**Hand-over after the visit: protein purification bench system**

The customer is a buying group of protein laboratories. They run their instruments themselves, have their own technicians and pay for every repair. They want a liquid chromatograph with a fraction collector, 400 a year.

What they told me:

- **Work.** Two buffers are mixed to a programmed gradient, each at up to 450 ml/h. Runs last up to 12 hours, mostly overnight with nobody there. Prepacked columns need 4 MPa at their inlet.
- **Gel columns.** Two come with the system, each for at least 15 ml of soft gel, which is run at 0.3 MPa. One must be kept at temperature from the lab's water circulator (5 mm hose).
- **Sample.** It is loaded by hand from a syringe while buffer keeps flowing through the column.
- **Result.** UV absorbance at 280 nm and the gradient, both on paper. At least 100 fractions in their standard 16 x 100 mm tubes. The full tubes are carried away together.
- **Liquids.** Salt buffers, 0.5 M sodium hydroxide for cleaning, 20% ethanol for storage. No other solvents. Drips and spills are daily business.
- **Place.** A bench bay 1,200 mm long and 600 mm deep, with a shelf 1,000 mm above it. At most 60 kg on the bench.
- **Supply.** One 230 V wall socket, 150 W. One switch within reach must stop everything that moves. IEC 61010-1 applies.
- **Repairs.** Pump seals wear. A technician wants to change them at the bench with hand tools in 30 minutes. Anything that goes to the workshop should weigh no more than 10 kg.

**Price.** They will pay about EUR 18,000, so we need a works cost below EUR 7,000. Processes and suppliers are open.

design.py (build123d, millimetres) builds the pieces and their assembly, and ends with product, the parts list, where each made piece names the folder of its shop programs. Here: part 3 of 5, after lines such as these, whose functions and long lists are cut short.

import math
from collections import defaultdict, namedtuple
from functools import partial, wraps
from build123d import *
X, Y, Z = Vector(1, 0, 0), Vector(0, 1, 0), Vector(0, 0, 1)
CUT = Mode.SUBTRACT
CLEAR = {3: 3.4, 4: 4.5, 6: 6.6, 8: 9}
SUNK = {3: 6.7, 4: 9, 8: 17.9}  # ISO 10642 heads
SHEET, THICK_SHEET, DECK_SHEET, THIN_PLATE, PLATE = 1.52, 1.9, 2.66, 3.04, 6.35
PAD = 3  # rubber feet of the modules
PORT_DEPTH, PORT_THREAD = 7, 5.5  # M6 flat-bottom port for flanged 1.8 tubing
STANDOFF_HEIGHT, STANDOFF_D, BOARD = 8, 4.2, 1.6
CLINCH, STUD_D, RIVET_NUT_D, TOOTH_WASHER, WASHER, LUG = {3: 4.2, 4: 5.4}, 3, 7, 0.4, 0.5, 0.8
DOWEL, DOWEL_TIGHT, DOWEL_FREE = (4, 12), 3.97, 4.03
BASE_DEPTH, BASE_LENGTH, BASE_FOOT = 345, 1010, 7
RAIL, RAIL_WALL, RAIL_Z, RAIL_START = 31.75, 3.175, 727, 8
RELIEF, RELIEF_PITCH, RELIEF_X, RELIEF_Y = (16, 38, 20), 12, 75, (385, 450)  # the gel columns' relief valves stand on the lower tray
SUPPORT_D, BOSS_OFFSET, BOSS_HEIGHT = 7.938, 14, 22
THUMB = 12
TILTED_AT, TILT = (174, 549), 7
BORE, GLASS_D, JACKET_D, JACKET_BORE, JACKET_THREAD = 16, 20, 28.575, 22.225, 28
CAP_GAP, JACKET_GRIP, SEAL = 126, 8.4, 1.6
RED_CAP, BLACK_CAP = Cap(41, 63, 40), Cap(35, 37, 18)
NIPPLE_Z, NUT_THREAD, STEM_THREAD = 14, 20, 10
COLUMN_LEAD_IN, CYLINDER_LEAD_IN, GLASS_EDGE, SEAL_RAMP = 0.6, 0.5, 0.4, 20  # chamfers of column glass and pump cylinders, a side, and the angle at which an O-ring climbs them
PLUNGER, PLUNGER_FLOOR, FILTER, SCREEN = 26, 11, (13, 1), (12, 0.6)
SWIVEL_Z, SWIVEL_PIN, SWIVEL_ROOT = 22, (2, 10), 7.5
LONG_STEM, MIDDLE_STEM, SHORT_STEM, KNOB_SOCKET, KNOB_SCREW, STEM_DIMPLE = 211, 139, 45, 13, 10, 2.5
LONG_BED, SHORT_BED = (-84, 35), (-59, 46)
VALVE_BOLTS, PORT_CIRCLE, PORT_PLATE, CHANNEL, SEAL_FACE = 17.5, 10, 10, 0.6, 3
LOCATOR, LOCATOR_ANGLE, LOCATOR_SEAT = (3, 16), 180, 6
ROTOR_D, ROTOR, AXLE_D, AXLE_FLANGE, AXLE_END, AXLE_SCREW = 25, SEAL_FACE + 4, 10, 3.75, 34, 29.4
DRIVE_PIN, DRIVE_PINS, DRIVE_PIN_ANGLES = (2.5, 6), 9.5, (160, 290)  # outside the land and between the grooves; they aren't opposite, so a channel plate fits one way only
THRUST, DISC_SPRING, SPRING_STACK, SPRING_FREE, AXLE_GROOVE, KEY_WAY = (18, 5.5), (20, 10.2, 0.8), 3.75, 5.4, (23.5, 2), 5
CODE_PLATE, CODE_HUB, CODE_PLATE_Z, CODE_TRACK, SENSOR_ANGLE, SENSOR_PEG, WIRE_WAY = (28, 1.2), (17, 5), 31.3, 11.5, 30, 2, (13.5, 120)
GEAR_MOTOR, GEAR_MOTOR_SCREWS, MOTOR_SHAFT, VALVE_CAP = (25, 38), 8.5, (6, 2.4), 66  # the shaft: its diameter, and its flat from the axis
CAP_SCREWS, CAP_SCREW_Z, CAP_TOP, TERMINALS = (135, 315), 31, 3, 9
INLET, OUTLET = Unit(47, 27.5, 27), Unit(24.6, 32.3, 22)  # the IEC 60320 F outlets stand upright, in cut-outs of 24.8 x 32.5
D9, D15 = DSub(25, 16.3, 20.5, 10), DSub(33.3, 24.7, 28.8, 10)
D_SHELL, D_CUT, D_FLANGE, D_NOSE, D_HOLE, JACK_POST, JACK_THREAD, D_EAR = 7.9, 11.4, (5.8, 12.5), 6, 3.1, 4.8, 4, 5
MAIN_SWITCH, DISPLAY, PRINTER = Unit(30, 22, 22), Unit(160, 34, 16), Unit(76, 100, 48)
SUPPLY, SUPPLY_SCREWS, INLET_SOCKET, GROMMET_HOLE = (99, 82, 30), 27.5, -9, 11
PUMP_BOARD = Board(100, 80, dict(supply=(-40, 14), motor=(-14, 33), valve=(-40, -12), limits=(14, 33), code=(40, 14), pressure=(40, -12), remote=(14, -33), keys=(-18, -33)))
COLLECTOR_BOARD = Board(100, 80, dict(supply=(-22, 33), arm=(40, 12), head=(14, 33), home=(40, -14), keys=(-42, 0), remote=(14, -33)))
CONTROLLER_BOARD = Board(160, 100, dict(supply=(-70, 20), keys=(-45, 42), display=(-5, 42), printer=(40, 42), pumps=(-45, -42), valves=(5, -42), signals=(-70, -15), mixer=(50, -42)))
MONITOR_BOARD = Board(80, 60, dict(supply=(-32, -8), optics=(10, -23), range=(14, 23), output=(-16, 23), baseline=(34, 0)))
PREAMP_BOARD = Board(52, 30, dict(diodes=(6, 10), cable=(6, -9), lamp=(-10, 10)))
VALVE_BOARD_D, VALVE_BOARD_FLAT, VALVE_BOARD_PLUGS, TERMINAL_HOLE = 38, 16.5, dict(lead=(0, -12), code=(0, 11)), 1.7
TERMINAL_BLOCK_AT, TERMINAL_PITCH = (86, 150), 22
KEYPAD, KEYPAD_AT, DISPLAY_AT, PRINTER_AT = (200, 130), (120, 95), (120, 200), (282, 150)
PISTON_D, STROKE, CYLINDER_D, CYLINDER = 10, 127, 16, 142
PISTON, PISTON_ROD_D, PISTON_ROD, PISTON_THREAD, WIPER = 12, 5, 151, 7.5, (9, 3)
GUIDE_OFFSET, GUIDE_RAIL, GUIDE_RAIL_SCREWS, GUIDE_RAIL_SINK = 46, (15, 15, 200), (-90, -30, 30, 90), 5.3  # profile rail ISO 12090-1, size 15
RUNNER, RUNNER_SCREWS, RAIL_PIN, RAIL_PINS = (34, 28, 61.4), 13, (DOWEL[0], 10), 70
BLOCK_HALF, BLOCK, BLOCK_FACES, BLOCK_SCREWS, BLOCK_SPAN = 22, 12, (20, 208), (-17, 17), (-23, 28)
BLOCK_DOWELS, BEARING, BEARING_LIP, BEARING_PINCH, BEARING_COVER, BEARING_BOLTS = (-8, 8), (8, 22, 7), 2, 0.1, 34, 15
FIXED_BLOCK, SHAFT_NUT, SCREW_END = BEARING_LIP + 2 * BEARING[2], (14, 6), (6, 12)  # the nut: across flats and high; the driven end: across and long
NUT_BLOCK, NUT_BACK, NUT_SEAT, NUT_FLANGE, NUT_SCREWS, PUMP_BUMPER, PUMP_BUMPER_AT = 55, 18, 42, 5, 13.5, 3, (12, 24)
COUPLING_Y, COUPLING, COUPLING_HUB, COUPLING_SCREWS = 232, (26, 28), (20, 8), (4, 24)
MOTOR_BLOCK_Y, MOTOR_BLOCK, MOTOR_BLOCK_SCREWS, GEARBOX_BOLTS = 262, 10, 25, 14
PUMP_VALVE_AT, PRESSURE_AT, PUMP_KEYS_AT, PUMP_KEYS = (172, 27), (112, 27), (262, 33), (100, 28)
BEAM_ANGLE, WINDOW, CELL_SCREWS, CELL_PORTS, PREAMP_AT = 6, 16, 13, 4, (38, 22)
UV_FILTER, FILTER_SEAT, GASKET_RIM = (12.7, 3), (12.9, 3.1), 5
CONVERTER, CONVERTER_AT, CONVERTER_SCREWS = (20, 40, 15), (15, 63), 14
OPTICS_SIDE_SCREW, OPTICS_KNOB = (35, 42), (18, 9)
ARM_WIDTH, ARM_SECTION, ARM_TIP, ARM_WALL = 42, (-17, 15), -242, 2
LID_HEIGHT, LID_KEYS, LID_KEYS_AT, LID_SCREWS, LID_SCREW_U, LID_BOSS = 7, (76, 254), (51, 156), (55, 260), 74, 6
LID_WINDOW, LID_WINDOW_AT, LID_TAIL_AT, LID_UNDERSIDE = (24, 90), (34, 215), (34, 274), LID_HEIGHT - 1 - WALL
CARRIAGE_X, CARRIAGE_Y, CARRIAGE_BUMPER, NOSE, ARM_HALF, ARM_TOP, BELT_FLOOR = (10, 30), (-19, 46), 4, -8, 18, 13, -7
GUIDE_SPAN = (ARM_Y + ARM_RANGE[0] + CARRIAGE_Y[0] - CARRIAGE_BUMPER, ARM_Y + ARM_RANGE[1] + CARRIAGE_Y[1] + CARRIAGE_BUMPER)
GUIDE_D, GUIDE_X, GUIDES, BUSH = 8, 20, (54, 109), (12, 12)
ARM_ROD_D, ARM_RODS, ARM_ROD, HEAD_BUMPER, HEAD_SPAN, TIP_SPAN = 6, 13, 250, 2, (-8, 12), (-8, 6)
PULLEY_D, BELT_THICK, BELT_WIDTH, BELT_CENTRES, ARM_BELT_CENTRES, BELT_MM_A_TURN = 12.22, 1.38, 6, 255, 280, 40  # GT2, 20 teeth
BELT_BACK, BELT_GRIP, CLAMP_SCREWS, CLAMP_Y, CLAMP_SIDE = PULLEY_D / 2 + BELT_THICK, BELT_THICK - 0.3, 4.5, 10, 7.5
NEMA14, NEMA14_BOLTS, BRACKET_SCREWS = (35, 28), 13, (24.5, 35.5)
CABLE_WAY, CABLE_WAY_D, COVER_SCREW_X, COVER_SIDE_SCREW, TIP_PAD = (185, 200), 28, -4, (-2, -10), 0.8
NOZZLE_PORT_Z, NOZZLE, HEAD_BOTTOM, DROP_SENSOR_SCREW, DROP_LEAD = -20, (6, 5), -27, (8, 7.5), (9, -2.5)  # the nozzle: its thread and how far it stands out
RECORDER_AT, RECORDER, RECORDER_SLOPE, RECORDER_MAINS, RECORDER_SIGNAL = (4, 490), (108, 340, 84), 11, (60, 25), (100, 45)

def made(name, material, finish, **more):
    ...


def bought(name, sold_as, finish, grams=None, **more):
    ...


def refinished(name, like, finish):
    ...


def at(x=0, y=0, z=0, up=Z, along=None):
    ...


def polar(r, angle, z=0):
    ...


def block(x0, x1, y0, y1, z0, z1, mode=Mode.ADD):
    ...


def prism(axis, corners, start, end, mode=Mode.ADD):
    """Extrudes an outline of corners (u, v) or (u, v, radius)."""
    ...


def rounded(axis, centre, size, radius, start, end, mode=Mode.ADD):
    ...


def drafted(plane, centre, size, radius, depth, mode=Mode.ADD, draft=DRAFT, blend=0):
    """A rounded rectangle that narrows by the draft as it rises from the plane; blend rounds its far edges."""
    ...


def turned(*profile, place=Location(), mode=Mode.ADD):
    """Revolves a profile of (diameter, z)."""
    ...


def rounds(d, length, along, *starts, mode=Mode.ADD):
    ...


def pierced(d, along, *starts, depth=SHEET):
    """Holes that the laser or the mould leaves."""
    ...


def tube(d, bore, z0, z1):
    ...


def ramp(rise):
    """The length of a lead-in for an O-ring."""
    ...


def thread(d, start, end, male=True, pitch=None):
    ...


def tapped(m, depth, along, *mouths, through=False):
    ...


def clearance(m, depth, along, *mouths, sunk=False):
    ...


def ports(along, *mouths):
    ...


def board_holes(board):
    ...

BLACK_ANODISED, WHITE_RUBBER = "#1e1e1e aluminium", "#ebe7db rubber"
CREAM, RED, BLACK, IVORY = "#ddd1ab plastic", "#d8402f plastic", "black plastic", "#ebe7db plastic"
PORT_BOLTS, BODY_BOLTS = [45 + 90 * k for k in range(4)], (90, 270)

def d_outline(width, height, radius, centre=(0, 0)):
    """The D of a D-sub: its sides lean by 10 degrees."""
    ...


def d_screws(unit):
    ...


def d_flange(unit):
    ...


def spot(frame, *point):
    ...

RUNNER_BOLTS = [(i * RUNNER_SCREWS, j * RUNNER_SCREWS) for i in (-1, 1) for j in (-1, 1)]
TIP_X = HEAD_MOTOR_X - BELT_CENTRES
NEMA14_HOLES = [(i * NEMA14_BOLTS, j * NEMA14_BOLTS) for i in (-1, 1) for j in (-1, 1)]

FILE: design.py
def arm_cover_outside():
    low, high = ARM_SECTION
    with BuildPart() as skin:
        drafted(Plane.XY.offset(low), ((ARM_TIP - 0.5) / 2, 0), (-ARM_TIP - 0.5, ARM_WIDTH), 0, high - low)
        fillet([e for e in skin.edges() if e.center().Z > low + 1 and e.center().X < -5], 2.5)
    return skin.part


@made("Arm cover", "ABS", "#e6dfc6 plastic")
def make_arm_cover():
    low = ARM_SECTION[0]
    with BuildPart() as hood:
        add(arm_cover_outside())
        drafted(Plane.XY.offset(low), (ARM_TIP / 2 + ARM_WALL + 5, 0), (-ARM_TIP + 10, ARM_WIDTH - 2 * ARM_WALL), 1.5, ARM_TOP - low, CUT, blend=0.6)
        turned((2.4, BELT_FLOOR), (5.8, BELT_FLOOR), (6.1, ARM_TOP), (0, ARM_TOP), (0, BELT_FLOOR + 11), (2.3, BELT_FLOOR + 11), place=at(COVER_SCREW_X))
        clearance(3, ARM_WALL + 0.2, -Y, (TIP_X + COVER_SIDE_SCREW[0], ARM_WIDTH / 2, COVER_SIDE_SCREW[1]))
    return hood.part


# ---------------------------------------------------------------- Circuit boards

def bare_board(board):
    rounded("Z", (0, 0), board[:2], 2, 0, BOARD)
    pierced(3.2, Z, *[(x, y, 0) for x, y in board_holes(board)], depth=BOARD)


@made("Pump board", "FR4", "green")
def make_pump_board():
    with BuildPart() as board:
        bare_board(PUMP_BOARD)
    return board.part


@made("Collector board", "FR4", "green")
def make_collector_board():
    with BuildPart() as board:
        bare_board(COLLECTOR_BOARD)
    return board.part


@made("Controller board", "FR4", "green")
def make_controller_board():
    with BuildPart() as board:
        bare_board(CONTROLLER_BOARD)
    return board.part


@made("Monitor board", "FR4", "green")
def make_monitor_board():
    with BuildPart() as board:
        bare_board(MONITOR_BOARD)
    return board.part


@made("Preamplifier board", "FR4", "green")
def make_preamplifier_board():
    with BuildPart() as board:
        bare_board(PREAMP_BOARD)
    return board.part


@made("Valve board", "FR4", "green")
def make_valve_board():
    with BuildPart() as board:  # soldered on the motor's terminals; the sensors' lead comes up past its flat
        rounds(VALVE_BOARD_D, BOARD, Z, (0, 0, 0))
        block(-VALVE_BOARD_D, VALVE_BOARD_D, VALVE_BOARD_FLAT, VALVE_BOARD_D, 0, BOARD, CUT)
        pierced(TERMINAL_HOLE, Z, (-TERMINALS, 0, 0), (TERMINALS, 0, 0), depth=BOARD)
    return board.part


# ---------------------------------------------------------------- Bought: fasteners and standard parts

def shank(d, length, top=0):
    return [(0, -length), (0.77 * d, -length), (d, 0.12 * d - length), (d, top)]


def hex_socket(flats, top, depth):
    prism("Z", [tuple(polar(flats / math.sqrt(3), 60 * k))[:2] for k in range(6)], top - depth, top, CUT)


def make_cap_screw(d, length):
    head = 1.5 * d + 1
    with BuildPart() as screw:
        turned(*shank(d, length), (head, 0), (head, 0.9 * d), (head - 0.2 * d, d), (0, d))
        hex_socket({3: 2.5, 4: 3}[d], d, 0.55 * d)
    return screw.part


def make_pan_screw(d, length):
    head, height = 5.6, 2.4
    with BuildPart() as screw:
        turned(*shank(d, length), (head, 0), (head, 0.45 * height), (0.58 * head, height), (0, height))
        block(-0.45 * d, 0.45 * d, -0.35, 0.35, 0.4 * height, height, CUT)
        block(-0.35, 0.35, -0.45 * d, 0.45 * d, 0.4 * height, height, CUT)
    return screw.part


def make_sunk_screw(d, length):
    with BuildPart() as screw:
        turned(*shank(d, length, (d - SUNK[d]) / 2), (SUNK[d], 0), (0, 0))
        hex_socket({3: 2, 4: 2.5, 8: 5}[d], 0, 0.44 * d)
    return screw.part


def make_set_screw(d, length):
    with BuildPart() as screw:
        turned(*shank(d, length), (0, 0))
        hex_socket(d / 2, 0, 0.39 * min(length, 6))
    return screw.part


def make_ring(d, bore, length, start=0):
    with BuildPart() as ring:
        tube(d, bore, start, start + length)
    return ring.part


def make_glass(d, bore, length, lead, edge=0):
    """A tube with a lead-in for the O-ring at both ends of its bore, and of its outside if a seal lies there."""
    end = [(bore, ramp(lead)), (bore + 2 * lead, 0), *([(d - 2 * edge, 0), (d, ramp(edge))] if edge else [(d, 0)])]
    with BuildPart() as glass:
        turned(*end, *[(across_, length - z) for across_, z in end[::-1]])
    return glass.part


def make_pin(d, length, start=0):
    lead = min(0.1 * d, 0.5, length / 4)
    with BuildPart() as pin:
        turned((0, start), (d - 2 * lead, start), (d, start + lead), (d, start + length - lead), (d - 2 * lead, start + length), (0, start + length))
    return pin.part


def make_o_ring(bore, cord):
    with BuildPart() as ring:
        Torus((bore + cord) / 2, cord / 2)
    return ring.part


def make_foot(d, height):
    with BuildPart() as foot:
        turned((0, 0), (d, 0), (0.84 * d, -height), (0, -height))
    return foot.part


def make_nut(d, flats, height):
    with BuildPart() as nut:
        prism("Z", [tuple(polar(flats / math.sqrt(3), 60 * k))[:2] for k in range(6)], 0, height)
        pierced(d, Z, (0, 0, 0), depth=height)
    return nut.part


def make_clinch_nut(m, d, height):
    with BuildPart() as nut:
        turned((m, -0.9), (CLINCH[m], -0.9), (CLINCH[m], 0), (d, 0), (d, height), (m, height))
    return nut.part

def make_stud(length):
    with BuildPart() as stud:
        turned((0, 0), (STUD_D, 0), (STUD_D, length - 0.35), (STUD_D - 0.7, length), (0, length))
    return stud.part


@bought("Rivet nut", "knurled blind rivet nut M5 with a small head", "zinc steel", material="steel")
def make_rivet_nut():
    with BuildPart() as nut:
        turned((5.2, 0.5), (8, 0.5), (8, 0), (RIVET_NUT_D + 0.04, 0), (RIVET_NUT_D + 0.04, -10.5), (5, -10.5), (5, -4.5), (5.2, -4.5))
        thread(5, (0, 0, -4.5), (0, 0, -10.5), male=False)
    return nut.part


def make_stem(length, pinned=False):
    """One end has room for the head of the tube's fitting, and the groove of the plunger's pins."""
    d, groove, half = STEM_THREAD, SWIVEL_Z - PLUNGER_FLOOR, SWIVEL_PIN[0] / 2 + 0.15
    with BuildPart() as stem:
        turned((6.5, 0), (d - 0.6, 0), (d, 0.3), (d, groove - half), (SWIVEL_ROOT, groove - half), (SWIVEL_ROOT, groove + half), (d, groove + half), (d, length), (3, length), (3, 7.5), (6.5, 7.5))
        thread(d, (0, 0, PLUNGER - PLUNGER_FLOOR), (0, 0, length))
        if pinned:
            pierced(3.1, Y, (0, STEM_DIMPLE, length - KNOB_SOCKET + KNOB_SCREW), depth=d / 2)
    return stem.part


# Screws in moving parts, in motors and in the pump's drive are set with thread locker, and stand here as plain threads
for kind, standard, model, sizes in (
    ("Cap screw", "ISO4762", make_cap_screw, [(3, 8), (3, 12), (3, 16), (3, 20), (3, 25), (3, 30), (3, 40), (4, 8), (4, 12), (4, 16), (4, 25), (4, 50)]),
    ("Pan screw", "ISO7045", make_pan_screw, [(3, 6), (3, 8), (3, 10)]),
    ("Sunk screw", "ISO10642", make_sunk_screw, [(3, 6), (3, 8), (3, 12), (3, 16), (4, 25), (8, 40)]),
    ("Set screw", "ISO4026", make_set_screw, [(3, 3), (3, 4), (3, 8), (4, 6), (5, 6)]),
):
    for d, length in sizes:
        bought(f"{kind} M{d}x{length}", f"{standard} M{d}x{length}", "stainless steel")(partial(model, d, length))

bought("Lock screw", "ISO4026 M5x12", "blackened steel")(partial(make_set_screw, 5, 12))
bought("Tapping screw", "TAPPING 2.9x16", "zinc steel")(partial(make_pan_screw, 2.9, 16))
bought("Lid screw", "TAPPING 2.9x9.5", "zinc steel")(partial(make_pan_screw, 2.9, 9.5))
bought("Washer", "ISO7089 M3", "stainless steel")(partial(make_ring, 7, 3.2, WASHER))
bought("Tooth washer", "toothed lock washer DIN 6797 A 3.2", "zinc steel", material="spring steel")(partial(make_ring, 6, 3.2, TOOTH_WASHER))
bought("Clinch nut M3", "CLINCH M3", "zinc steel")(partial(make_clinch_nut, 3, 6.3, 1.5))
bought("Clinch nut M4", "CLINCH M4", "zinc steel")(partial(make_clinch_nut, 4, 7.9, 2))
bought("Earth stud", "STUD M3x8", "zinc steel")(partial(make_stud, 8))
bought("Nut M3", "ISO4032 M3", "stainless steel")(partial(make_nut, 3, 5.5, 2.4))
bought("Switch nut", "ISO4035 M10x1", "zinc steel")(partial(make_nut, 10, 16, 5))
bought("Stud", "ROD M6x60", "stainless steel")(partial(make_pin, 6, 60, -60))
bought("Drive pin", "ISO2338 2.5x6", "stainless steel")(partial(make_pin, *DRIVE_PIN))
bought("Locating pin", "ISO2338 3x16", "stainless steel")(partial(make_pin, *LOCATOR))
bought("Swivel pin", "ISO2338 2x10", "stainless steel")(partial(make_pin, *SWIVEL_PIN))
bought("Dowel", "ISO2338 4x12", "stainless steel")(partial(make_pin, *DOWEL))
bought("Rail pin", "ISO2338 4x10", "stainless steel")(partial(make_pin, *RAIL_PIN))
bought("Standoff", f"STANDOFF M3x{STANDOFF_HEIGHT}", "zinc steel")(partial(make_ring, STANDOFF_D, 3, STANDOFF_HEIGHT))
bought("Base foot", f"FOOT 20x{BASE_FOOT}", "black rubber")(partial(make_foot, 20, BASE_FOOT))
bought("Foot", f"FOOT 12x{PAD}", "black rubber")(partial(make_foot, 12, PAD))
bought("Bearing outer ring", "BEARING 608", "steel")(partial(make_ring, BEARING[1], 12.7, BEARING[2]))
bought("Bearing inner ring", "BEARING 608", "steel")(partial(make_ring, 12.5, BEARING[0], BEARING[2]))
BEARING_PAIR = "matched pair of angular contact ball bearings 708A DB, 8 x 22 x 14, preloaded, 1.5 kN of thrust either way"
bought("Pair outer rings", BEARING_PAIR, "steel", 18, material="bearing steel 100Cr6")(partial(make_ring, BEARING[1], 12.7, 2 * BEARING[2]))
bought("Pair inner rings", BEARING_PAIR, "steel", 6, material="bearing steel 100Cr6")(partial(make_ring, 12.5, BEARING[0], 2 * BEARING[2]))
bought("Piston seal", "ORING 7.5x1.5", "black rubber", material="rubber FFKM")(partial(make_o_ring, 7.5, 1.5))  # perfluoroelastomer: it bears alkali, acetone and acetonitrile
bought("Plunger seal", "ORING 12.5x2", "black rubber", material="rubber EPDM")(partial(make_o_ring, 12.5, 2))
bought("Glass seal", "ORING 19.5x2", "black rubber", material="rubber EPDM")(partial(make_o_ring, 19.5, 2))
bought("Axle seal", "ORING 23x1.5", "black rubber", material="rubber EPDM")(partial(make_o_ring, 23, 1.5))
bought("Jacket seal", "ORING 23x2", "black rubber", material="rubber EPDM")(partial(make_o_ring, 23, 2))
bought("Mixer seal", "ORING 13x1.5", "black rubber", material="rubber EPDM")(partial(make_o_ring, 13, 1.5))
bought("Window spring ring", "ORING 13x1.5", "black rubber", material="rubber FKM")(partial(make_o_ring, 13, 1.5))
bought("Thrust shaft washer", "stainless thrust ball bearing SF10-18M, 10 x 18 x 5.5", "stainless steel", material="stainless steel 440C")(partial(make_ring, THRUST[0] - 0.2, AXLE_D, THRUST[1] - 1.6))
bought("Thrust housing washer", "stainless thrust ball bearing SF10-18M, 10 x 18 x 5.5", "stainless steel", material="stainless steel 440C")(partial(make_ring, THRUST[0], AXLE_D + 0.2, 1.6, THRUST[1] - 1.6))
bought("Arm rod", "hardened shaft 6 h6", "chrome", material="hardened shaft steel")(partial(make_pin, ARM_ROD_D, ARM_ROD))
bought("Bush", "sintered bronze bush 8 x 12 x 12", "bronze", material="sintered bronze")(partial(make_ring, BUSH[0] + 0.04, GUIDE_D + 0.05, BUSH[1]))
bought("Carriage bumper", "rubber buffer ring 8 x 16 x 4", "black rubber", material="rubber NBR")(partial(make_ring, 16, GUIDE_D - 0.3, CARRIAGE_BUMPER))
bought("Head bumper", "rubber buffer ring 6 x 9 x 2", "black rubber", material="rubber NBR")(partial(make_ring, 9, ARM_ROD_D - 0.2, HEAD_BUMPER))

# Wetted and optical parts
bought("Pump cylinder", "titanium tube 10 x 16, grade 2, bore honed, ground to length, 20 degree lead-ins, polished", "titanium", material="titanium grade 2")(partial(make_glass, CYLINDER_D, PISTON_D, CYLINDER, CYLINDER_LEAD_IN))
bought("Wiper", "rod wiper 5 x 9 x 3, EPDM", "black rubber", material="rubber EPDM")(partial(make_ring, WIPER[0] - 0.04, PISTON_ROD_D - 0.4, WIPER[1]))
for name, cap in (("Long column glass", RED_CAP), ("Short column glass", BLACK_CAP)):
    length = CAP_GAP + 2 * cap.glass
    bought(name, f"precision bore borosilicate tube 16 x 20, ground to {length} +-0.1, 20 degree lead-ins, polished", "clear", material="glass")(partial(make_glass, GLASS_D, BORE, length, COLUMN_LEAD_IN, GLASS_EDGE))
bought("Filter plate", "sintered PE filter disc 13 x 1, 10 um", IVORY, material="HDPE")(partial(make_pin, FILTER[0] + 0.09, FILTER[1]))
for name, length in (("Long stem", LONG_STEM), ("Middle stem", MIDDLE_STEM), ("Short stem", SHORT_STEM)):
    bought(name, f"polyamide threaded tube M10x1 x {length}, ends machined", IVORY, material="PA6")(partial(make_stem, length, length == LONG_STEM))
for name, (low, high) in (("Long gel bed", LONG_BED), ("Short gel bed", SHORT_BED)):
    bought(name, f"agarose chromatography resin, packed bed 16 x {high - low}", "#ece4d2 plastic", material="resin")(partial(make_pin, BORE - 0.05, high - low, low))
bought("Inlet filter", "solvent inlet filter 12 x 25", IVORY, material="PP")(partial(make_ring, 12, 1.8, 25))
bought("Quartz window", "quartz window 16 x 2.3", "clear", material="glass")(partial(make_pin, WINDOW, 2.3))
bought("Interference filter", "interference filter 280 nm, 12.7 x 3", "#6b4f8c glass", material="glass")(partial(make_pin, *UV_FILTER))
bought("Photodiode", "UV photodiode TO-18", "steel")(partial(make_pin, 4.7, 6))
bought("Stirrer drive", "magnetic stirrer drive 24 V 1 W, 16 x 22", "zinc steel", 16, material="steel")(partial(make_pin, 16, 22))


@bought("Support screen", "coarse PP mesh disc 12 x 0.6", IVORY, material="PP")
def make_support_screen():
    d, height = SCREEN
    with BuildPart() as screen:  # two crossed layers of strands: it carries the filter and spreads the flow behind it
        for u in (1.5 * k - 5.25 for k in range(8)):
            block(u - 0.2, u + 0.2, -d, d, 0, height / 2)
            block(-d, d, u - 0.2, u + 0.2, height / 2, height)
        rounds(d - 0.2, height, Z, (0, 0, 0), mode=Mode.INTERSECT)
    return screen.part


@bought("Nozzle", "dispensing nozzle M3, bore 0.5, with a sealing coat on its thread", "stainless steel", material="stainless steel 316")
def make_nozzle():
    length, tip = NOZZLE
    with BuildPart() as nozzle:
        prism("Z", [tuple(polar(4 / math.sqrt(3), 60 * k))[:2] for k in range(6)], -2, 0)
        turned((0, -tip), (1.6, -tip), (1.6, 0), (3, 0), (3, length), (0, length))
        pierced(0.5, Z, (0, 0, -tip), depth=length + tip)
        thread(3, (0, 0, 0), (0, 0, length))
    return nozzle.part


@bought("Stir bar", "octagonal PTFE stir bar 3 x 8", IVORY, material="PTFE")
def make_stir_bar():
    with BuildPart() as bar:
        with BuildSketch():
            RegularPolygon(1.5, 8, major_radius=False, rotation=22.5)
        extrude(amount=4, both=True)
    return bar.part


@bought("Disc springs", "stainless disc springs DIN 2093 B 20, 20 x 10.2 x 0.8, 1.35 high, four in series, 5.4 free, 690 N at 3.75", "stainless steel", material="stainless steel 301")
def make_disc_springs():
    (d, bore, t), disc = DISC_SPRING, SPRING_STACK / 4
    with BuildPart() as stack:  # pressed in by 1.65, at 330 N/mm: 0.2 of wear and plate tolerance together cost a tenth of their force
        outside = [p for z in (0, 2 * disc) for p in ((bore + 0.8, z), (d, z + disc - t), (d, z + disc + t))]
        inside = [p for z in (3 * disc, disc) for p in ((bore, z + disc - t), (d - 0.8, z), (bore, z - disc + t))]
        turned((bore, 0), *outside, (bore + 0.8, SPRING_STACK), (bore, SPRING_STACK), *inside)
    return stack.part


@bought("Guide rod", "hardened shaft 8 h6, ends tapped M4", "chrome", material="hardened shaft steel")
def make_guide_rod():
    length = GUIDE_SPAN[1] - GUIDE_SPAN[0]
    with BuildPart() as rod:
        turned((0, 0), (GUIDE_D - 0.8, 0), (GUIDE_D, 0.4), (GUIDE_D, length - 0.4), (GUIDE_D - 0.8, length), (0, length))
        tapped(4, 12, Z, (0, 0, 0))
        tapped(4, 12, -Z, (0, 0, length))
    return rod.part


def nipple_screw(bore):
    """The M6 screw of a flat-bottom port. A slotted socket wrench, 9 across, fits its hexagon with the neighbours in place."""
    turned((0, -PORT_DEPTH), (4.2, -PORT_DEPTH), (4.2, 0.5 - PORT_THREAD), (6, 0.5 - PORT_THREAD), (6, 1), (0, 1))
    prism("Z", [tuple(polar(5 / math.sqrt(3), 60 * k))[:2] for k in range(6)], 1, 6.5)
    pierced(bore, Z, (0, 0, -PORT_DEPTH), depth=PORT_DEPTH + 6.5)
    thread(6, (0, 0, 0.5 - PORT_THREAD), (0, 0, 1))


@bought("Tube fitting", "M6 nipple screw, 5 across flats, with nipple for flanged 1.8 tubing", BLACK, material="PP")
def make_tube_fitting():
    with BuildPart() as fitting:
        nipple_screw(1.9)
    return fitting.part


@bought("Fill port", "M6 injection fill port with needle guide and PTFE ring, for a 0.55 needle", IVORY, material="PP")
def make_fill_port():
    with BuildPart() as port:
        nipple_screw(CHANNEL)
        turned((CHANNEL, 6.5), (4.9, 6.5), (4.9, 22), (3.5, 22), (CHANNEL, 18))
    return port.part


ELBOW = (4, 10)  # height and reach of its barb


@bought("Rinse elbow", "M6 swivel elbow with a barb for 3.1 x 1.1 tubing", BLACK, material="PP")
def make_rinse_elbow():
    height, reach = ELBOW
    with BuildPart() as elbow:
        nipple_screw(1)
        rounds(2, 6.5 - height - 0.5, Z, (0, 0, height + 0.5))
        turned((0, 0), (3, 0), (3, 4), (1.7, 4), (1.7, 7.5), (2.2, 7.5), (1.5, reach), (0, reach), place=at(z=height, up=X))
        pierced(1, Z, (0, 0, 0), depth=height + 0.4)
        pierced(0.8, X, (0, 0, height), depth=reach)
    return elbow.part


@bought("Hose nipple", "hose nipple M5 for 5 mm hose, with a sealing coat on its thread", RED, material="PP")
def make_hose_nipple():
    with BuildPart() as nipple:
        turned((2.5, -6), (5, -6), (5, 0), (8, 0), (8, 4), (5.5, 4), (5.5, 12), (7, 12), (5, 19), (2.5, 19))
        thread(5, (0, 0, -6), (0, 0, 0))
    return nipple.part


@bought("Thumb screw", "knurled thumb screw M5x12", "blackened steel", material="steel")
def make_thumb_screw():
    with BuildPart() as screw:
        turned(*shank(5, THUMB), (8, 0), (8, 2), (14, 3), (14, 8), (12, 9), (0, 9))
        with PolarLocations(7.4, 12):
            Cylinder(0.9, 20, mode=CUT)
        thread(5, (0, 0, -THUMB), (0, 0, 0))
    return screw.part


refinished("Bright thumb screw", "Thumb screw", "zinc steel")


@bought("Cover knob", "knurled knob with a stud M3x6", BLACK, material="steel")
def make_cover_knob():
    d, height = OPTICS_KNOB
    with BuildPart() as knob:
        turned(*shank(3, 6), (8, 0), (8, 2), (d, 3), (d, height - 1), (d - 2, height), (0, height))
        with PolarLocations(d / 2 + 0.4, 12):
            Cylinder(1, 20, mode=CUT)
        thread(3, (0, 0, -6), (0, 0, 0))
    return knob.part


@bought("Rail plug", "ribbed plug for 1.25 inch square tube", BLACK, material="HDPE")
def make_rail_plug():
    inner = RAIL / 2 - RAIL_WALL + 0.04  # its ribs stand out further and bend over
    with BuildPart() as plug:
        rounded("Z", (0, 0), (RAIL + 0.5, RAIL + 0.5), 2, 0, 3)
        block(-inner, inner, -inner, inner, -14, 0)
        block(2 - inner, inner - 2, 2 - inner, inner - 2, -14, 0, CUT)
    return plug.part


def wing_screw(x, start):
    rounds(5, 14, -Y, (x, start, 0))
    prism("X", [(start - 12, -4), (start - 12, 4), (start - 24, 12, 3), (start - 20, 0), (start - 24, -12, 3)], x - 1.5, x + 1.5)


@bought("Retort clamp", "laboratory retort clamp, cork-lined jaws, 8 mm shank", "steel", 110, material="zinc")
def make_retort_clamp():
    with BuildPart() as clamp:  # origin between the jaws
        rounds(SUPPORT_D, 165, X, (84, 0, 0))
        prism("Z", [(88, -6), (88, 6), (60, 8), (16, 17), (0, 19), (-12, 14), (-11, 11), (0, 15), (14, 13), (50, 2), (50, -2), (14, -13), (0, -15), (-11, -11), (-12, -14), (0, -19), (16, -17), (60, -8)], -6, 6)
        wing_screw(70, -5)
    return clamp.part


@bought("Column clamp", "laboratory two-prong clamp, swivel jaws, 8 mm shank", "steel", 90, material="zinc")
def make_column_clamp():
    with BuildPart() as clamp:  # origin on the column; the jaws follow its tilt
        rounds(SUPPORT_D, 115, X, (58, 0, 0))
        prism("Z", [(62, -6), (62, 6), (14, 18), (-12, 20, 6), (-22, 6), (-22, -6), (-12, -20, 6), (14, -18)], -8, 8)
        rounds(JACKET_D, 40, Z.rotate(Axis.Y, -TILT), Z.rotate(Axis.Y, -TILT) * -20, mode=CUT)
        block(-23, 42, -2, 2, -8, 8, CUT)
        wing_screw(32, -10)
    return clamp.part


# ---------------------------------------------------------------- Bought: drives

VALVE_MOTOR = "DC planetary gear motor 25 mm, 24 V 0.3 A, 10 rpm, 1.8 N m, D-shaft 6"
PUMP_MOTOR = "stepper motor NEMA 17, 0.3 N m 1 A, with planetary gearbox 5:1"
STEPPER = "stepper motor NEMA 14, 0.12 N m 0.8 A"
BALL_SCREW = "ball screw 10 x 2 with flanged nut, ends machined"
IDLER = "GT2 idler pulley, 20 teeth, one flange, on ball bearings"


@bought("Valve motor", VALVE_MOTOR, "zinc steel", 75)
def make_valve_motor():
    (d, length), bore = GEAR_MOTOR, MOTOR_SHAFT[0] + 0.1
    with BuildPart() as motor:
        turned((bore, -2.5), (8, -2.5), (8, 0), (d, 0), (d, 18), (d - 0.6, 18), (d - 0.6, length), (0, length), (0, 8), (bore, 8))
        rounds(1.6, 3, Z, (-TERMINALS, 0, length), (TERMINALS, 0, length))
        tapped(3, 4, Z, (-GEAR_MOTOR_SCREWS, 0, 0), (GEAR_MOTOR_SCREWS, 0, 0))
    return motor.part


@bought("Valve motor shaft", VALVE_MOTOR, "steel", 2)
def make_valve_motor_shaft():
    with BuildPart() as shaft:
        rounds(MOTOR_SHAFT[0], 19.9, Z, (0, 0, -12))
        block(-4, -MOTOR_SHAFT[1], -3, 3, -12, -3, CUT)
    return shaft.part


def stepper_case(side, start, end):
    half = side / 2
    corners = [(half, 4 - half), (half, half - 4)]
    prism("Z", [tuple(Vector(c).rotate(Axis.Z, 90 * k))[:2] for k in range(4) for c in corners], start, end)


@bought("Pump motor", PUMP_MOTOR, "blackened steel", 400)
def make_pump_motor():
    with BuildPart() as motor:
        turned((0, -2), (22, -2), (22, 0), (36, 0), (36, 27), (0, 27))
        stepper_case(42, 27, 67)
        turned((0, -2), (8.1, -2), (8.1, 9.9), (22.2, 9.9), (22.2, 31.9), (24.2, 31.9), (24.2, 62.1), (0, 62.1), mode=CUT)
        tapped(3, 7, Z, *[polar(GEARBOX_BOLTS, a) for a in PORT_BOLTS])
    return motor.part


@bought("Pump rotor", PUMP_MOTOR, "steel", 90)
def make_pump_rotor():
    with BuildPart() as rotor:
        turned((0, 18.2), (6, 18.2), (6, 32), (24, 32), (24, 62), (0, 62))
    return rotor.part


@bought("Gearbox output", PUMP_MOTOR, "steel", 36)
def make_gearbox_output():
    with BuildPart() as carrier:
        turned((0, -22), (8, -22), (8, 10), (22, 10), (22, 18), (0, 18))
    return carrier.part


@bought("Ball screw", BALL_SCREW, "steel", material="hardened shaft steel")
def make_ball_screw():
    (d, _, width), (end, reach) = BEARING, SCREW_END
    seat, length = d + 0.005, BLOCK_FACES[1] - BLOCK_FACES[0] + BEARING_LIP  # bearing seats k5
    start, stop = length + 2 * width - 2, length + 2 * width + SHAFT_NUT[1] + 1  # the thread of the lock nut begins under the rings
    with BuildPart() as screw:
        turned((0, -width), (d - 0.8, -width), (seat, 0.4 - width), (seat, 0), (10, 0), (10, length), (seat, length), (seat, start), (d, start), (d, stop - 0.6), (d - 1.2, stop),
               (end, stop), (end, stop + reach - 0.4), (end - 0.8, stop + reach), (0, stop + reach))
        thread(d, (0, 0, stop), (0, 0, start), pitch=1)
    return screw.part


@bought("Shaft nut", "self-locking bearing lock nut M8x1, 14 across flats", "blackened steel", material="steel")
def make_shaft_nut():
    (flats, height), d = SHAFT_NUT, BEARING[0]
    with BuildPart() as nut:  # its collar bears on the inner ring only
        prism("Z", [tuple(polar(flats / math.sqrt(3), 60 * k))[:2] for k in range(6)], 1, height)
        rounds(12, 1, Z, (0, 0, 0))
        pierced(d, Z, (0, 0, 0), depth=height)
        thread(d, (0, 0, 0), (0, 0, height), male=False, pitch=1)
    return nut.part


def rail_section(play=0):
    height, side = GUIDE_RAIL[1], GUIDE_RAIL[0] / 2 + play
    half = [(side, 0), (side, 6), (side - 2, 8), (side - 2, 10), (side, 12), (side, height + play)]
    return half + [(-x, z) for x, z in half[::-1]]


@bought("Guide rail", "profile rail ISO 12090-1 size 15 x 200 (HGR15)", "steel", material="hardened shaft steel")
def make_guide_rail():
    _, height, length = GUIDE_RAIL
    with BuildPart() as rail:
        prism("Y", rail_section(), -length / 2, length / 2)
        pierced(CLEAR[4], Z, *[(0, y, 0) for y in GUIDE_RAIL_SCREWS], depth=height)
        pierced(7.5, -Z, *[(0, y, height) for y in GUIDE_RAIL_SCREWS], depth=GUIDE_RAIL_SINK)
    return rail.part


# A piston pushes 47 off the screw: 15 N m at 4 MPa and 26 N m when the coupling lets go, which the runner takes, and not the ball nut
@bought("Runner", "ball runner block ISO 12090-1 size 15 (HGH15CA), C 11 kN, static moments 100 N m", "steel", 180, material="steel")
def make_runner():
    width, height, length = RUNNER
    with BuildPart() as runner:
        block(-width / 2, width / 2, -length / 2, length / 2, 4.3, height)
        prism("Y", rail_section(0.03), -length / 2, length / 2, CUT)
        tapped(4, 5, -Z, *[(x, y, height) for x, y in RUNNER_BOLTS])
    return runner.part


@bought("Pump bumper", "self-adhesive rubber buffer 10 x 7 x 3", "black rubber", material="rubber NBR")
def make_pump_bumper():
    with BuildPart() as bumper:
        rounded("Z", (0, 0), (10, 7), 1, 0, PUMP_BUMPER)
    return bumper.part


@bought("Coupling", "backlash-free ball-detent safety coupling 26 x 28, flexible, sealed at 0.2 N m +-5%, bores 6 and 8, for set screws M4", "aluminium", 35, material="aluminium 7075-T6")
def make_coupling():
    (d, length), (hub, hub_length), small = COUPLING, COUPLING_HUB, SCREW_END[0] + 0.02
    with BuildPart() as coupling:
        turned((small, 0), (hub, 0), (hub, hub_length), (d, hub_length), (d, length - hub_length), (hub, length - hub_length), (hub, length), (8.02, length), (8.02, length / 2), (small, length / 2))
        tapped(4, hub / 2 - 2, -X, *[(hub / 2, 0, z) for z in COUPLING_SCREWS], through=True)
    return coupling.part


@bought("Ball nut", BALL_SCREW, "steel", material="steel")
def make_ball_nut():
    with BuildPart() as nut:
        turned((10.1, -NUT_FLANGE), (35, -NUT_FLANGE), (35, 0), (17.98, 0), (17.98, 23), (10.1, 23))
        for side in (-1, 1):
            block(side * 15 - 4, side * 15 + 4, -18, 18, -NUT_FLANGE, 0, CUT)
        pierced(CLEAR[4], -Z, (0, -NUT_SCREWS, 0), (0, NUT_SCREWS, 0), depth=NUT_FLANGE)
    return nut.part


@bought("Stepper stator", STEPPER, "blackened steel", 110)
def make_stepper_stator():
    side, length = NEMA14
    with BuildPart() as motor:
        stepper_case(side, 0, length)
        turned((0, -2), (22, -2), (22, 0), (0, 0))
        turned((0, -2), (5.1, -2), (5.1, 4.9), (18.2, 4.9), (18.2, length - 4.9), (0, length - 4.9), mode=CUT)
        tapped(3, 4, Z, *[(x, y, 0) for x, y in NEMA14_HOLES])
    return motor.part


@bought("Stepper rotor", STEPPER, "steel", 32)
def make_stepper_rotor():
    with BuildPart() as rotor:
        turned((0, -21), (5, -21), (5, 5), (18, 5), (18, NEMA14[1] - 5), (0, NEMA14[1] - 5))
        block(-3, -2, -3, 3, -21, -2.2, CUT)
    return rotor.part


def toothed_wheel(bore, hub):
    """It has one flange. Pulley and idler carry theirs on opposite sides, so an endless belt goes on from the side and still can't run off."""
    turned((bore, -4.7), (PULLEY_D, -4.7), (PULLEY_D, 3.5), (16, 3.5), (16, hub), (bore, hub))
    pierced(1.1, Z, *[polar(PULLEY_D / 2 - 0.15, 18 * k, -4.7) for k in range(20)], depth=8.2)


PULLEY_SCREW = 6.5


@bought("Pulley", "GT2 pulley, 20 teeth, one flange, bore 5", "aluminium", material="aluminium 6061-T6")
def make_pulley():
    with BuildPart() as pulley:
        toothed_wheel(5.02, 9.5)
        tapped(3, 6.2, X, (-8, 0, PULLEY_SCREW), through=True)
    return pulley.part


@bought("Idler wheel", IDLER, "aluminium", material="aluminium 6061-T6")
def make_idler_wheel():
    with BuildPart() as wheel:
        toothed_wheel(6.1, 4.7)
    return wheel.part


@bought("Idler hub", IDLER, "steel", material="steel")
def make_idler_hub():
    with BuildPart() as hub:
        turned((3.1, BELT_FLOOR), (8, BELT_FLOOR), (8, -5), (6, -5), (6, 5), (8, 5), (8, 5.5), (3.1, 5.5))
    return hub.part


def make_belt(centres):
    with BuildPart() as belt:
        with BuildSketch():
            SlotCenterToCenter(centres, 2 * BELT_BACK)
            SlotCenterToCenter(centres, PULLEY_D, mode=CUT)
        extrude(amount=BELT_WIDTH / 2, both=True)
    return belt.part


for name, centres in (("Belt", BELT_CENTRES), ("Arm belt", ARM_BELT_CENTRES)):
    bought(name, f"toothed belt GT2 {2 * centres + BELT_MM_A_TURN} x {BELT_WIDTH}", "black rubber", material="rubber CR")(partial(make_belt, centres))


# ---------------------------------------------------------------- Bought: electrics

def snap_in(unit, bezel):
    """A body that passes its cut-out, with a bezel in front of the sheet and a barb at each side behind it."""
    x, y = unit.width / 2, unit.height / 2
    block(-x, x, -y, y, -unit.depth, 0)
    rounded("Z", (0, 0), (unit.width + 3, unit.height + 3), 1.5, 0, bezel)
    for side in (-1, 1):
        prism("Y", [(side * x, -SHEET), (side * (x + 0.6), -SHEET), (side * x, -SHEET - 4)], -3, 3)


MAINS_NOSE, MAINS_DEPTH, BEZEL = (22, 15), 13, 2
SHROUD = (22.5, 30.5)  # of an IEC 60320 E plug, which goes round the core of an F outlet


def shroud(mode):
    with BuildSketch(Plane.XY.offset(-MAINS_DEPTH)) as ring:
        RectangleRounded(*SHROUD, 3)
        RectangleRounded(*MAINS_NOSE[::-1], 3, mode=CUT)
    extrude(ring.sketch, MAINS_DEPTH + BEZEL, mode=mode)


@bought("Mains inlet", "IEC 60320 C14 snap-in inlet with switch, fuse T 2 A and voltage selector, 250 V 10 A", BLACK, 35)
def make_mains_inlet():
    with BuildPart() as inlet:
        snap_in(INLET, BEZEL)
        rounded("Z", (INLET_SOCKET, 0), MAINS_NOSE, 3, -MAINS_DEPTH, BEZEL, CUT)
        prism("X", [(-9, BEZEL), (9, BEZEL), (9, BEZEL + 4)], 10, 20)
    return inlet.part


bought("Distributor inlet", "IEC 60320 C14 snap-in inlet with switch and fuse T 6.3 A, 250 V 10 A", BLACK, 35)(make_mains_inlet)


@bought("Mains outlet", "IEC 60320 F snap-in outlet, 250 V 10 A", BLACK, 12)
def make_mains_outlet():
    with BuildPart() as outlet:
        snap_in(OUTLET, BEZEL)
        shroud(CUT)
    return outlet.part


PLUG_END = 32


def plug_grip(size):
    grip = PLUG_END - 10
    drafted(Plane.XY.offset(BEZEL), (0, 0), size, 5, grip - BEZEL, draft=7)
    turned((0, grip), (11, grip), (8, PLUG_END), (0, PLUG_END))


@bought("Mains plug", "IEC 60320 C13 plug, moulded on its cord with a strain relief, 250 V 10 A", BLACK, 20)
def make_mains_plug():
    with BuildPart() as plug:
        rounded("Z", (0, 0), MAINS_NOSE, 3, -MAINS_DEPTH, BEZEL)
        plug_grip((24, 18))
    return plug.part


@bought("Outlet plug", "IEC 60320 E plug, moulded on its cord with a strain relief, 250 V 10 A", BLACK, 22)
def make_outlet_plug():
    with BuildPart() as plug:
        shroud(Mode.ADD)
        plug_grip(SHROUD)
    return plug.part


WALL_PLUG = (36, 50)


@bought("Wall plug", "earthed mains plug CEE 7/7, moulded on its cord with a strain relief, 250 V 16 A", BLACK, 45)
def make_wall_plug():
    d, length = WALL_PLUG
    with BuildPart() as plug:
        turned((0, 0), (d, 0), (d, 20), (20, 28), (16, 38), (8, length), (0, length))
        rounds(4.8, 19, -Z, (-9.5, 0, 0), (9.5, 0, 0))
    return plug.part


def d_shell(unit, mode=Mode.ADD):
    """The nose of a socket; z = 0 is the outside of the wall."""
    prism("Z", d_outline(unit.shell, D_SHELL, 2.4), -SHEET, D_NOSE - SHEET, mode)


def make_d_socket(unit):
    spots, back = [(x, 0, -SHEET) for x in d_screws(unit)], SHEET + 4
    with BuildPart() as socket:
        rounded("Z", (0, 0), d_flange(unit), 1, -SHEET - 1, -SHEET)
        prism("Z", d_outline(unit.shell + 2.8, D_SHELL + 2.8, 2.4), -unit.depth, -SHEET)
        rounds(5, back - SHEET, -Z, *spots)
        d_shell(unit)
        tapped(3, back - SHEET, -Z, *spots, through=True)
    return socket.part


def make_d_plug(unit):
    half, ears = unit.pitch / 2 - 3.3, JACK_POST + D_EAR
    with BuildPart() as plug:  # its ears seat on the jack posts
        prism("Z", d_outline(unit.shell + 1.5, D_SHELL + 1.5, 3), JACK_POST - D_NOSE, JACK_POST)
        d_shell(unit, CUT)
        rounded("Z", (0, 0), (d_flange(unit)[0] + 1, 15), 2, JACK_POST, ears)
        prism("Y", [(-half, ears), (half, ears), (half, 24), (6, PLUG_END), (-6, PLUG_END), (-half, 24)], -7.5, 7.5)
        pierced(3.2, Z, *[(x, 0, JACK_POST) for x in d_screws(unit)], depth=D_EAR)
    return plug.part


for poles, unit in ((9, D9), (15, D15)):
    bought(f"D socket {poles}", f"D-sub socket IEC 60807-3, {poles} poles, with M3 nuts in its flange", "zinc steel", 7)(partial(make_d_socket, unit))
    bought(f"D plug {poles}", f"D-sub plug IEC 60807-3, {poles} poles, with hood", BLACK, 16)(partial(make_d_plug, unit))


def jack_post(x=0, foot=0):
    prism("Z", [(x + p.X, p.Y) for p in (polar(5 / math.sqrt(3), 30 + 60 * k) for k in range(6))], foot, JACK_POST)
    pierced(3, -Z, (x, 0, JACK_POST), depth=JACK_THREAD)


@bought("Jack post", "D-sub jack post M3 x 6, hexagon 5 x 4.8", "nickel", material="brass C360")
def make_jack_post():
    with BuildPart() as post:
        turned(*shank(3, 6), (0, 0))
        jack_post()
        thread(3, (0, 0, -6), (0, 0, 0))
        thread(3, (0, 0, JACK_POST), (0, 0, JACK_POST - JACK_THREAD), male=False)
    return post.part


@bought("Main switch", "snap-in rocker switch, two poles, sealed to IP65, 250 V 16 A", BLACK, 16)
def make_main_switch():
    with BuildPart() as switch:
        snap_in(MAIN_SWITCH, BEZEL)
        prism("Y", [(-11, BEZEL), (11, BEZEL), (11, BEZEL + 5)], -8, 8)
    return switch.part


@bought("Display", "LCD module 2 x 40, 5 V 0.2 W, in a snap-in bezel", "#4c5a48 plastic", 90)
def make_display():
    with BuildPart() as display:
        snap_in(DISPLAY, BEZEL)
        rounded("Z", (0, 0), (DISPLAY.width - 10, DISPLAY.height - 12), 1, BEZEL - 1, BEZEL, CUT)
    return display.part


@bought("Printer", "thermal panel printer for 57 mm paper, 24 V 12 W", BLACK, 240)
def make_printer():
    with BuildPart() as printer:
        snap_in(PRINTER, 4)
        block(-30, 30, 22, 24, -4, 4, CUT)
        rounded("Z", (0, -14), (66, 58), 3, 3, 4, CUT)
    return printer.part


def membrane(size, keys, pitch, centre=(0, 0)):
    rounded("Z", (0, 0), size, 2, 0, 1)
    with BuildSketch(Plane.XY.offset(1)) as domes:
        with Locations(centre), GridLocations(*pitch, *keys):
            RectangleRounded(pitch[0] - 4, pitch[1] - 4, 1.5)
    extrude(domes.sketch, 0.5)


@bought("Controller keypad", "self-adhesive membrane keypad, 40 keys", "#55585c plastic", 30)
def make_controller_keypad():
    with BuildPart() as keypad:
        membrane(KEYPAD, (8, 5), (23, 23))
    return keypad.part


@bought("Pump keypad", "self-adhesive membrane keypad, 5 keys with run and limit lamps", "#55585c plastic", 4)
def make_pump_keypad():
    with BuildPart() as keypad:
        membrane(PUMP_KEYS, (5, 1), (19, 19))
    return keypad.part


@bought("Collector keypad", "self-adhesive membrane keypad, 28 keys, with display window", "#50545a plastic", 24)
def make_collector_keypad():
    with BuildPart() as keypad:
        membrane(LID_KEYS, (4, 7), (17, 17), (0, -60))
        rounded("Z", (LID_WINDOW_AT[0] - LID_KEYS_AT[0], LID_WINDOW_AT[1] - LID_KEYS_AT[1]), LID_WINDOW, 1.5, 0, 1, CUT)
    return keypad.part


@bought("Collector display", "LCD module 2 x 16, 5 V 0.1 W", "#46555c plastic", 35)
def make_collector_display():
    with BuildPart() as display:
        rounded("Z", (0, 0), (LID_WINDOW[0] + 10, LID_WINDOW[1] + 14), 1, -6, 0)
        rounded("Z", (0, 0), (LID_WINDOW[0] - 0.6, LID_WINDOW[1] - 0.6), 1.5, 0, 2.8)
    return display.part


@bought("Power supply", "enclosed power supply 100-240 V to 24 V 1.5 A, 36 W, with fuse", "aluminium", 230)
def make_power_supply():
    length, width, height = SUPPLY
    with BuildPart() as supply:
        block(-length / 2, length / 2, -width / 2, width / 2, 0, height)
        block(length / 2 - 13, length / 2, -width / 2, width / 2, 16, height, CUT)  # terminal strip
        with Locations((-6, 0, height)), GridLocations(9, 1, 8, 1):
            Box(3, 60, 2, mode=CUT)
        tapped(3, 5, Z, (-SUPPLY_SCREWS, 0, 0), (SUPPLY_SCREWS, 0, 0))
    return supply.part


@bought("Lamp converter", "mercury lamp converter 24 V 4 W, 20 kHz, potted", BLACK, 28)
def make_lamp_converter():
    with BuildPart() as converter:
        rounded("Z", (0, 0), CONVERTER[:2], 2, 0, CONVERTER[2])
        tapped(3, 6, Z, (0, -CONVERTER_SCREWS, 0), (0, CONVERTER_SCREWS, 0))
    return converter.part


@bought("Mercury lamp", "low-pressure mercury pen lamp 3 W, 254 nm, with 280 nm converter", "clear", 6, material="glass")
def make_mercury_lamp():
    with BuildPart() as lamp:
        turned((0, -26), (4, -26), (6.5, -24), (6.5, -10), (6.9, -10), (6.9, 0), (9.5, 0), (9.5, 12), (0, 12))
    return lamp.part


@bought("Terminal block", "distribution terminal block, 3 poles, 250 V 16 A", IVORY, 25)
def make_terminal_block():
    with BuildPart() as terminal:
        rounded("Z", (0, 0), (22, 66), 1, 0, 16)
        for side in (-1, 1):
            turned((0, 0), (CLEAR[3], 0), (CLEAR[3], 4), (8, 4), (8, 16), (0, 16), place=at(0, side * TERMINAL_PITCH / 2), mode=CUT)
    return terminal.part


@bought("Earth lug", "ring terminal M3", "tin", material="copper")
def make_earth_lug():
    with BuildPart() as lug:
        tube(7, 3.2, 0, LUG)
        block(2.8, 6, -1.5, 1.5, 0, LUG)
        block(5, 11, -1.8, 1.8, 0, 3.6)
    return lug.part


def make_grommet(hole, bore, thickness):
    with BuildPart() as grommet:
        turned((bore, 2), (hole + 2, 2), (hole + 4, 0), (hole, 0), (hole, -thickness), (hole + 1.4, -thickness), (hole - 1, -4), (bore, -4))
    return grommet.part


bought("Grommet", "split rubber grommet for an 11 mm hole", "black rubber", material="rubber CR")(partial(make_grommet, GROMMET_HOLE, 6, SHEET))
bought("Frame grommet", "rubber grommet for a 28 mm hole", "black rubber", material="rubber CR")(partial(make_grommet, CABLE_WAY_D, 22, THICK_SHEET))  # passes the keypad's ribbon and its plug
bought("Cable grip", "snap-in strain relief bushing for 5 mm cable and an 11 mm hole", BLACK, material="PA6")(partial(make_grommet, GROMMET_HOLE, 5, SHEET))


def make_panel_control(d, depth):
    with BuildPart() as control:
        turned((0, -depth), (d, -depth), (d, 0), (10, 0), (10, 7), (6.1, 7), (6.1, -6), (0, -6))
        thread(10, (0, 0, 0), (0, 0, 7))
    return control.part


CONTROLS = {"Range switch": ("rotary switch, 12 positions with detents, 30 V 0.3 A", 26, 14), "Baseline pot": ("ten-turn wirewound potentiometer 10k, 2 W, with friction brake", 22, 19)}
for name, (sold_as, d, depth) in CONTROLS.items():
    bought(name, sold_as, BLACK, 14)(partial(make_panel_control, d, depth))
    bought(f"{name} shaft", sold_as, "steel", 4)(partial(make_pin, 6, 22.4, -5.9))

@bought("Limit switch", "slotted optical switch 5 V, 5 mm gap", BLACK, 2)
def make_limit_switch():
    with BuildPart() as switch:
        prism("Y", [(-9, 0), (16, 0), (16, 4.5), (7, 4.5), (7, 9.5), (16, 9.5), (16, 14), (0, 14), (0, 3), (-9, 3)], -3.5, 3.5)
        pierced(3.2, Z, (-5, 0, 0), depth=3)
    return switch.part


@bought("Optical sensor", "reflective optical sensor 5 V, with a locating peg", BLACK)
def make_optical_sensor():
    with BuildPart() as sensor:
        block(-2, 2, -2.5, 2.5, 0, 2.4)
        rounds(SENSOR_PEG - 0.06, 1.5, -Z, (0, 0, 0))
    return sensor.part


@bought("Drop sensor", "slotted optical drop sensor 5 V, 8 mm gap", CREAM, 1.5)
def make_drop_sensor():
    with BuildPart() as sensor:
        prism("Y", [(-7, 0), (7, 0), (7, -10), (4, -10), (4, -2), (-4, -2), (-4, -10), (-7, -10)], -4, 4)
        block(0, 11.5, 0, 11, -2, 0)
        pierced(5.2, -Z, (0, 0, 0), depth=2)
        pierced(3.2, -Z, (*DROP_SENSOR_SCREW, 0), depth=2)
    return sensor.part


@bought("Pressure sensor", "flow-through strain gauge pressure sensor 5 MPa, overload 10 MPa, 5 V, M6 ports", "stainless steel", 40)
def make_pressure_sensor():
    with BuildPart() as sensor:
        turned((0, -10), (10, -10), (10, 0), (22, 0), (22, 11), (20, 12), (0, 12))
        thread(10, (0, 0, -10), (0, 0, 0))
        ports(-Z, (-4.5, 0, 12), (4.5, 0, 12))
        for x in (-4.5, 4.5):
            pierced(1, -Z, (x, 0, 12 - PORT_DEPTH), depth=2)
        pierced(1, X, (-4.5, 0, 10.5 - PORT_DEPTH), depth=9)
    return sensor.part


@bought("Relief valve", "relief valve in a tee, set to open at 0.32 MPa, passes 1.1 l/h, PEEK and EPDM, M6 ports", BLACK, 16)
def make_relief_valve():
    width, length, height = RELIEF
    with BuildPart() as valve:  # the first two ports are the column's line, the third leads to waste
        rounded("Z", (0, 0), (width, length), 2, 0, height)
        ports(-Z, *[(0, k * RELIEF_PITCH, height) for k in (-1, 0, 1)])
        pierced(1, -Z, *[(0, k * RELIEF_PITCH, height - PORT_DEPTH) for k in (-1, 0)], depth=2)
        pierced(1, Y, (0, -RELIEF_PITCH, height - PORT_DEPTH - 1.5), depth=RELIEF_PITCH)
        tapped(3, 5, Z, *[(0, side * RELIEF_PITCH, 0) for side in (-1, 1)])
    return valve.part


@bought("Tube clip", "self-adhesive tube holder 21 x 37", IVORY, 4, material="PA6")
def make_tube_clip():
    with BuildPart() as clip:
        prism("X", [(-18.5, 0), (18.5, 0), (18.5, 1.5), (-16.5, 1.5), (-16.5, 5.5), (17, 5.5), (18.5, 7.5), (-18.5, 7.5, 1.5)], -10.5, 10.5)
    return clip.part


@bought("Tube saddle", "self-adhesive cable tie mount 20 x 20", "white plastic", 1, material="PA6")
def make_tube_saddle():
    with BuildPart() as saddle:
        rounded("Z", (0, 0), (20, 20), 2, 0, 1.5)
        drafted(Plane.XY.offset(1.5), (0, 0), (11, 11), 1.5, 3, draft=15)
        block(-10, 10, -2, 2, 1.5, 3, CUT)
    return saddle.part


# The recorder comes complete
CHART_RECORDER = "two-pen chart recorder REC 112, 230 V 20 W"
RECORDER_TOP = at(0, 0, RECORDER[2], up=Z.rotate(Axis.Y, -RECORDER_SLOPE), along=X.rotate(Axis.Y, -RECORDER_SLOPE))


RECORDER_INLET, RECORDER_INPUT = at(RECORDER[0] - BEZEL, *RECORDER_MAINS, up=X), at(RECORDER[0] + SHEET, *RECORDER_SIGNAL, up=X)


@bought("Recorder case", CHART_RECORDER, IVORY, 2700)
def make_recorder_case():
    depth, length, front = RECORDER
    with BuildPart() as mains:
        rounded("Z", (0, 0), MAINS_NOSE, 3, -MAINS_DEPTH, BEZEL)
    with BuildPart() as signal:
        d_shell(D9)
        for x in d_screws(D9):
            jack_post(x, -SHEET)
    inlet, posts = RECORDER_INLET * mains.part, RECORDER_INPUT * signal.part
    with BuildPart() as case:
        prism("Y", [(0, PAD, 3), (depth, PAD, 3), (depth, front + depth * math.tan(math.radians(RECORDER_SLOPE)), 5), (0, front, 8)], 0, length)
        rounds(14, PAD, Z, *[(x, y, 0) for x in (14, depth - 14) for y in (20, length - 20)])
        add(inlet, mode=CUT)
        add(posts)
        for x in d_screws(D9):
            thread(3, spot(RECORDER_INPUT, x, 0, JACK_POST), spot(RECORDER_INPUT, x, 0, JACK_POST - JACK_THREAD), male=False)
    return case.part


@bought("Recorder panel", CHART_RECORDER, "#34363d plastic", 25)
def make_recorder_panel():
    with BuildPart() as keys:
        membrane((80, 150), (4, 7), (18, 20))
    return keys.part


@bought("Recorder chart", CHART_RECORDER, "#c9ad7f paper", 60)
def make_recorder_chart():
    with BuildPart() as chart:
        block(-30, 36, -80, 80, 0, 1)
        rounds(14, 160, Y, (18, -80, 7.5))
    return chart.part


@bought("Recorder pen rail", CHART_RECORDER, IVORY, 50)
def make_recorder_pen_rail():
    with BuildPart() as rail:
        rounded("Y", (0, 9), (16, 18), 3, -84, 84)
        for y in (-20, 20):
            block(6, 24, y - 5, y + 5, 4, 14)
    return rail.part


# ---------------------------------------------------------------- Placing and order of assembly

COPIES, BODIES, SOLIDS = defaultdict(list), {"frame": []}, {}
JOINS, JOINTS, COUPLES, DRIVES, STOPS, CABLES, TOOLS, FLOWS = ([] for _ in range(8))
TUBING, CORD, SIGNAL = (1.8, "#e8e8e4 plastic"), (6, "black rubber"), (5, "black rubber")
LIVE, NEUTRAL, EARTH, PLUS, MINUS = (2, "brown plastic"), (2, "blue plastic"), (2, "#4c9a3a plastic"), (1.6, "red plastic"), (1.6, BLACK)
MULTICORE, SENSOR_LEAD, FLAT_LEAD = (3, "#777777 plastic"), (1.2, "#777777 plastic"), (0.6, "#b9762f plastic")

COAX, LAMP_LEAD = (1.8, "#b98f5f plastic"), (2.4, WHITE_RUBBER)  # RG-178 on the diodes; silicone wire for 5 kV on the lamp
TWISTED_PAIR, POLES = (2.2, "#777777 plastic"), 1.25  # one for each coil of a stepper; half the pitch of a header


def xyz(vector):
    return [round(v, 4) for v in vector]


def up_of(place):
    return Plane(place).z_dir


class Bench:
    """A module or sub-assembly: its frame, and the steps that build it."""

    def __init__(self, name, frame=Location(), body="frame"):
        self.name, self.frame, self.body, self.steps = name, frame, body, []

    def aside(self, name, place=Location(), body=None):
        return Bench(f"{self.name} {name}", self.frame * place, body or self.body)

    def point(self, *point):
        return spot(self.frame, *Vector(*point))

    def way(self, way):
        return xyz(self.point(way) - self.frame.position)

    def place(self, name, place, body=None):
        COPIES[name].append(self.frame * place)
        copy = f"{name}-{len(COPIES[name])}"
        if (body or self.body) != "frame":
            BODIES.setdefault(body or self.body, []).append(copy)
        return copy

    def step(self, copies, way=None, travel=60, path=None, **how):
        if path:
            how["path"] = [self.way(move) for move in path]
        elif way is not None:
            how.update({"from": self.way(way), "travel": travel})
        self.steps.append({"put": copies, **how})

    def first(self, name, place=Location(), body=None):
        self.step([copy := self.place(name, place, body)])
        return copy

    def put(self, name, *places, way=None, travel=60, body=None, join=None, **how):
        """Puts copies in, each along its own z unless a way is given; join is (to what, how)."""
        copies, ways = [self.place(name, place, body) for place in places], defaultdict(list)
        for copy, place in zip(copies, places):
            ways[tuple(xyz(way or up_of(place)))].append(copy)
        for direction, some in ways.items():
            self.step(some, None if "in_place" in how else Vector(direction), travel, **how)
        JOINS.extend([copy, *join] for copy in copies if join)
        return copies if len(copies) > 1 else copies[0]

    def unit(self, place, way, travel, *parts):
        """The parts (name, body) of one bought unit go in together."""
        self.step(copies := [self.place(name, place, body) for name, body in parts], way, travel)
        return copies

    def take(self, other, way=None, travel=60, path=None):
        self.steps.append({"group": other.name, "steps": other.steps})
        self.step([f"@{other.name}"], way, travel, path)

    def joint(self, name, kind, point, axis, on="frame", **more):
        JOINTS.append({"name": name, "type": kind, "on": on, "moves": name, "at": xyz(self.point(point)), "axis": self.way(axis), **more})

    def end(self, place, point=(0, 0, 0), way=Z, reach=16, body=None):
        """Where a cable ends on a piece, and the point that it comes from."""
        return [(body or self.body, spot(self.frame * place, *p)) for p in (Vector(point), Vector(point) + way * reach)]

    def via(self, *points, body=None):
        return [(body or self.body, self.point(p)) for p in points]


def cable(kind, start, *middle, bend=0):
    """A cable from one end to the other by way of the points between, with its corners rounded."""
    d, finish = kind
    path = start + [p for stretch in middle[:-1] for p in stretch] + middle[-1][::-1]
    through = [(path[0][0], path[0][1], path[1][1] - path[0][1])]
    for (_, a), (body, b), (_, c) in zip(path, path[1:], path[2:]):
        into, out = b - a, c - b
        cut = min(max(bend, 4 * d) * math.tan(math.radians(min(into.get_angle(out), 170)) / 2), 0.48 * into.length, 0.48 * out.length)
        through += [(body, b - into.normalized() * cut, into), (body, b + out.normalized() * cut, out)] if cut > 0.5 else [(body, b, out)]
    through.append((path[-1][0], path[-1][1], path[-1][1] - path[-2][1]))
    CABLES.append({"d": d, "finish": finish, "through": [[body, xyz(p), xyz(way.normalized())] for body, p, way in through]})


def beside(stretch, shift):
    return [(body, point + shift) for body, point in stretch]


def pair(kind, apart, *stretches):
    """Two wires side by side, each to a terminal of its own."""
    for shift in (apart / 2, apart / -2):
        cable(kind, *[beside(stretch, shift) for stretch in stretches])


def flow(start, end, bar, **valve):
    FLOWS.append({"of": "water", "bar": bar, "in": xyz(start[0][1]), "out": xyz(end[0][1]), "bore": 0.5, **valve})


def coil(centre, radius, turns, rise, normal=Z, start=0):
    plane = Plane(centre, x_dir=X, z_dir=normal)
    return [("frame", plane.from_local_coords(polar(radius * 1.15, start + 60 * k, rise * k / 6))) for k in range(round(6 * turns) + 1)]
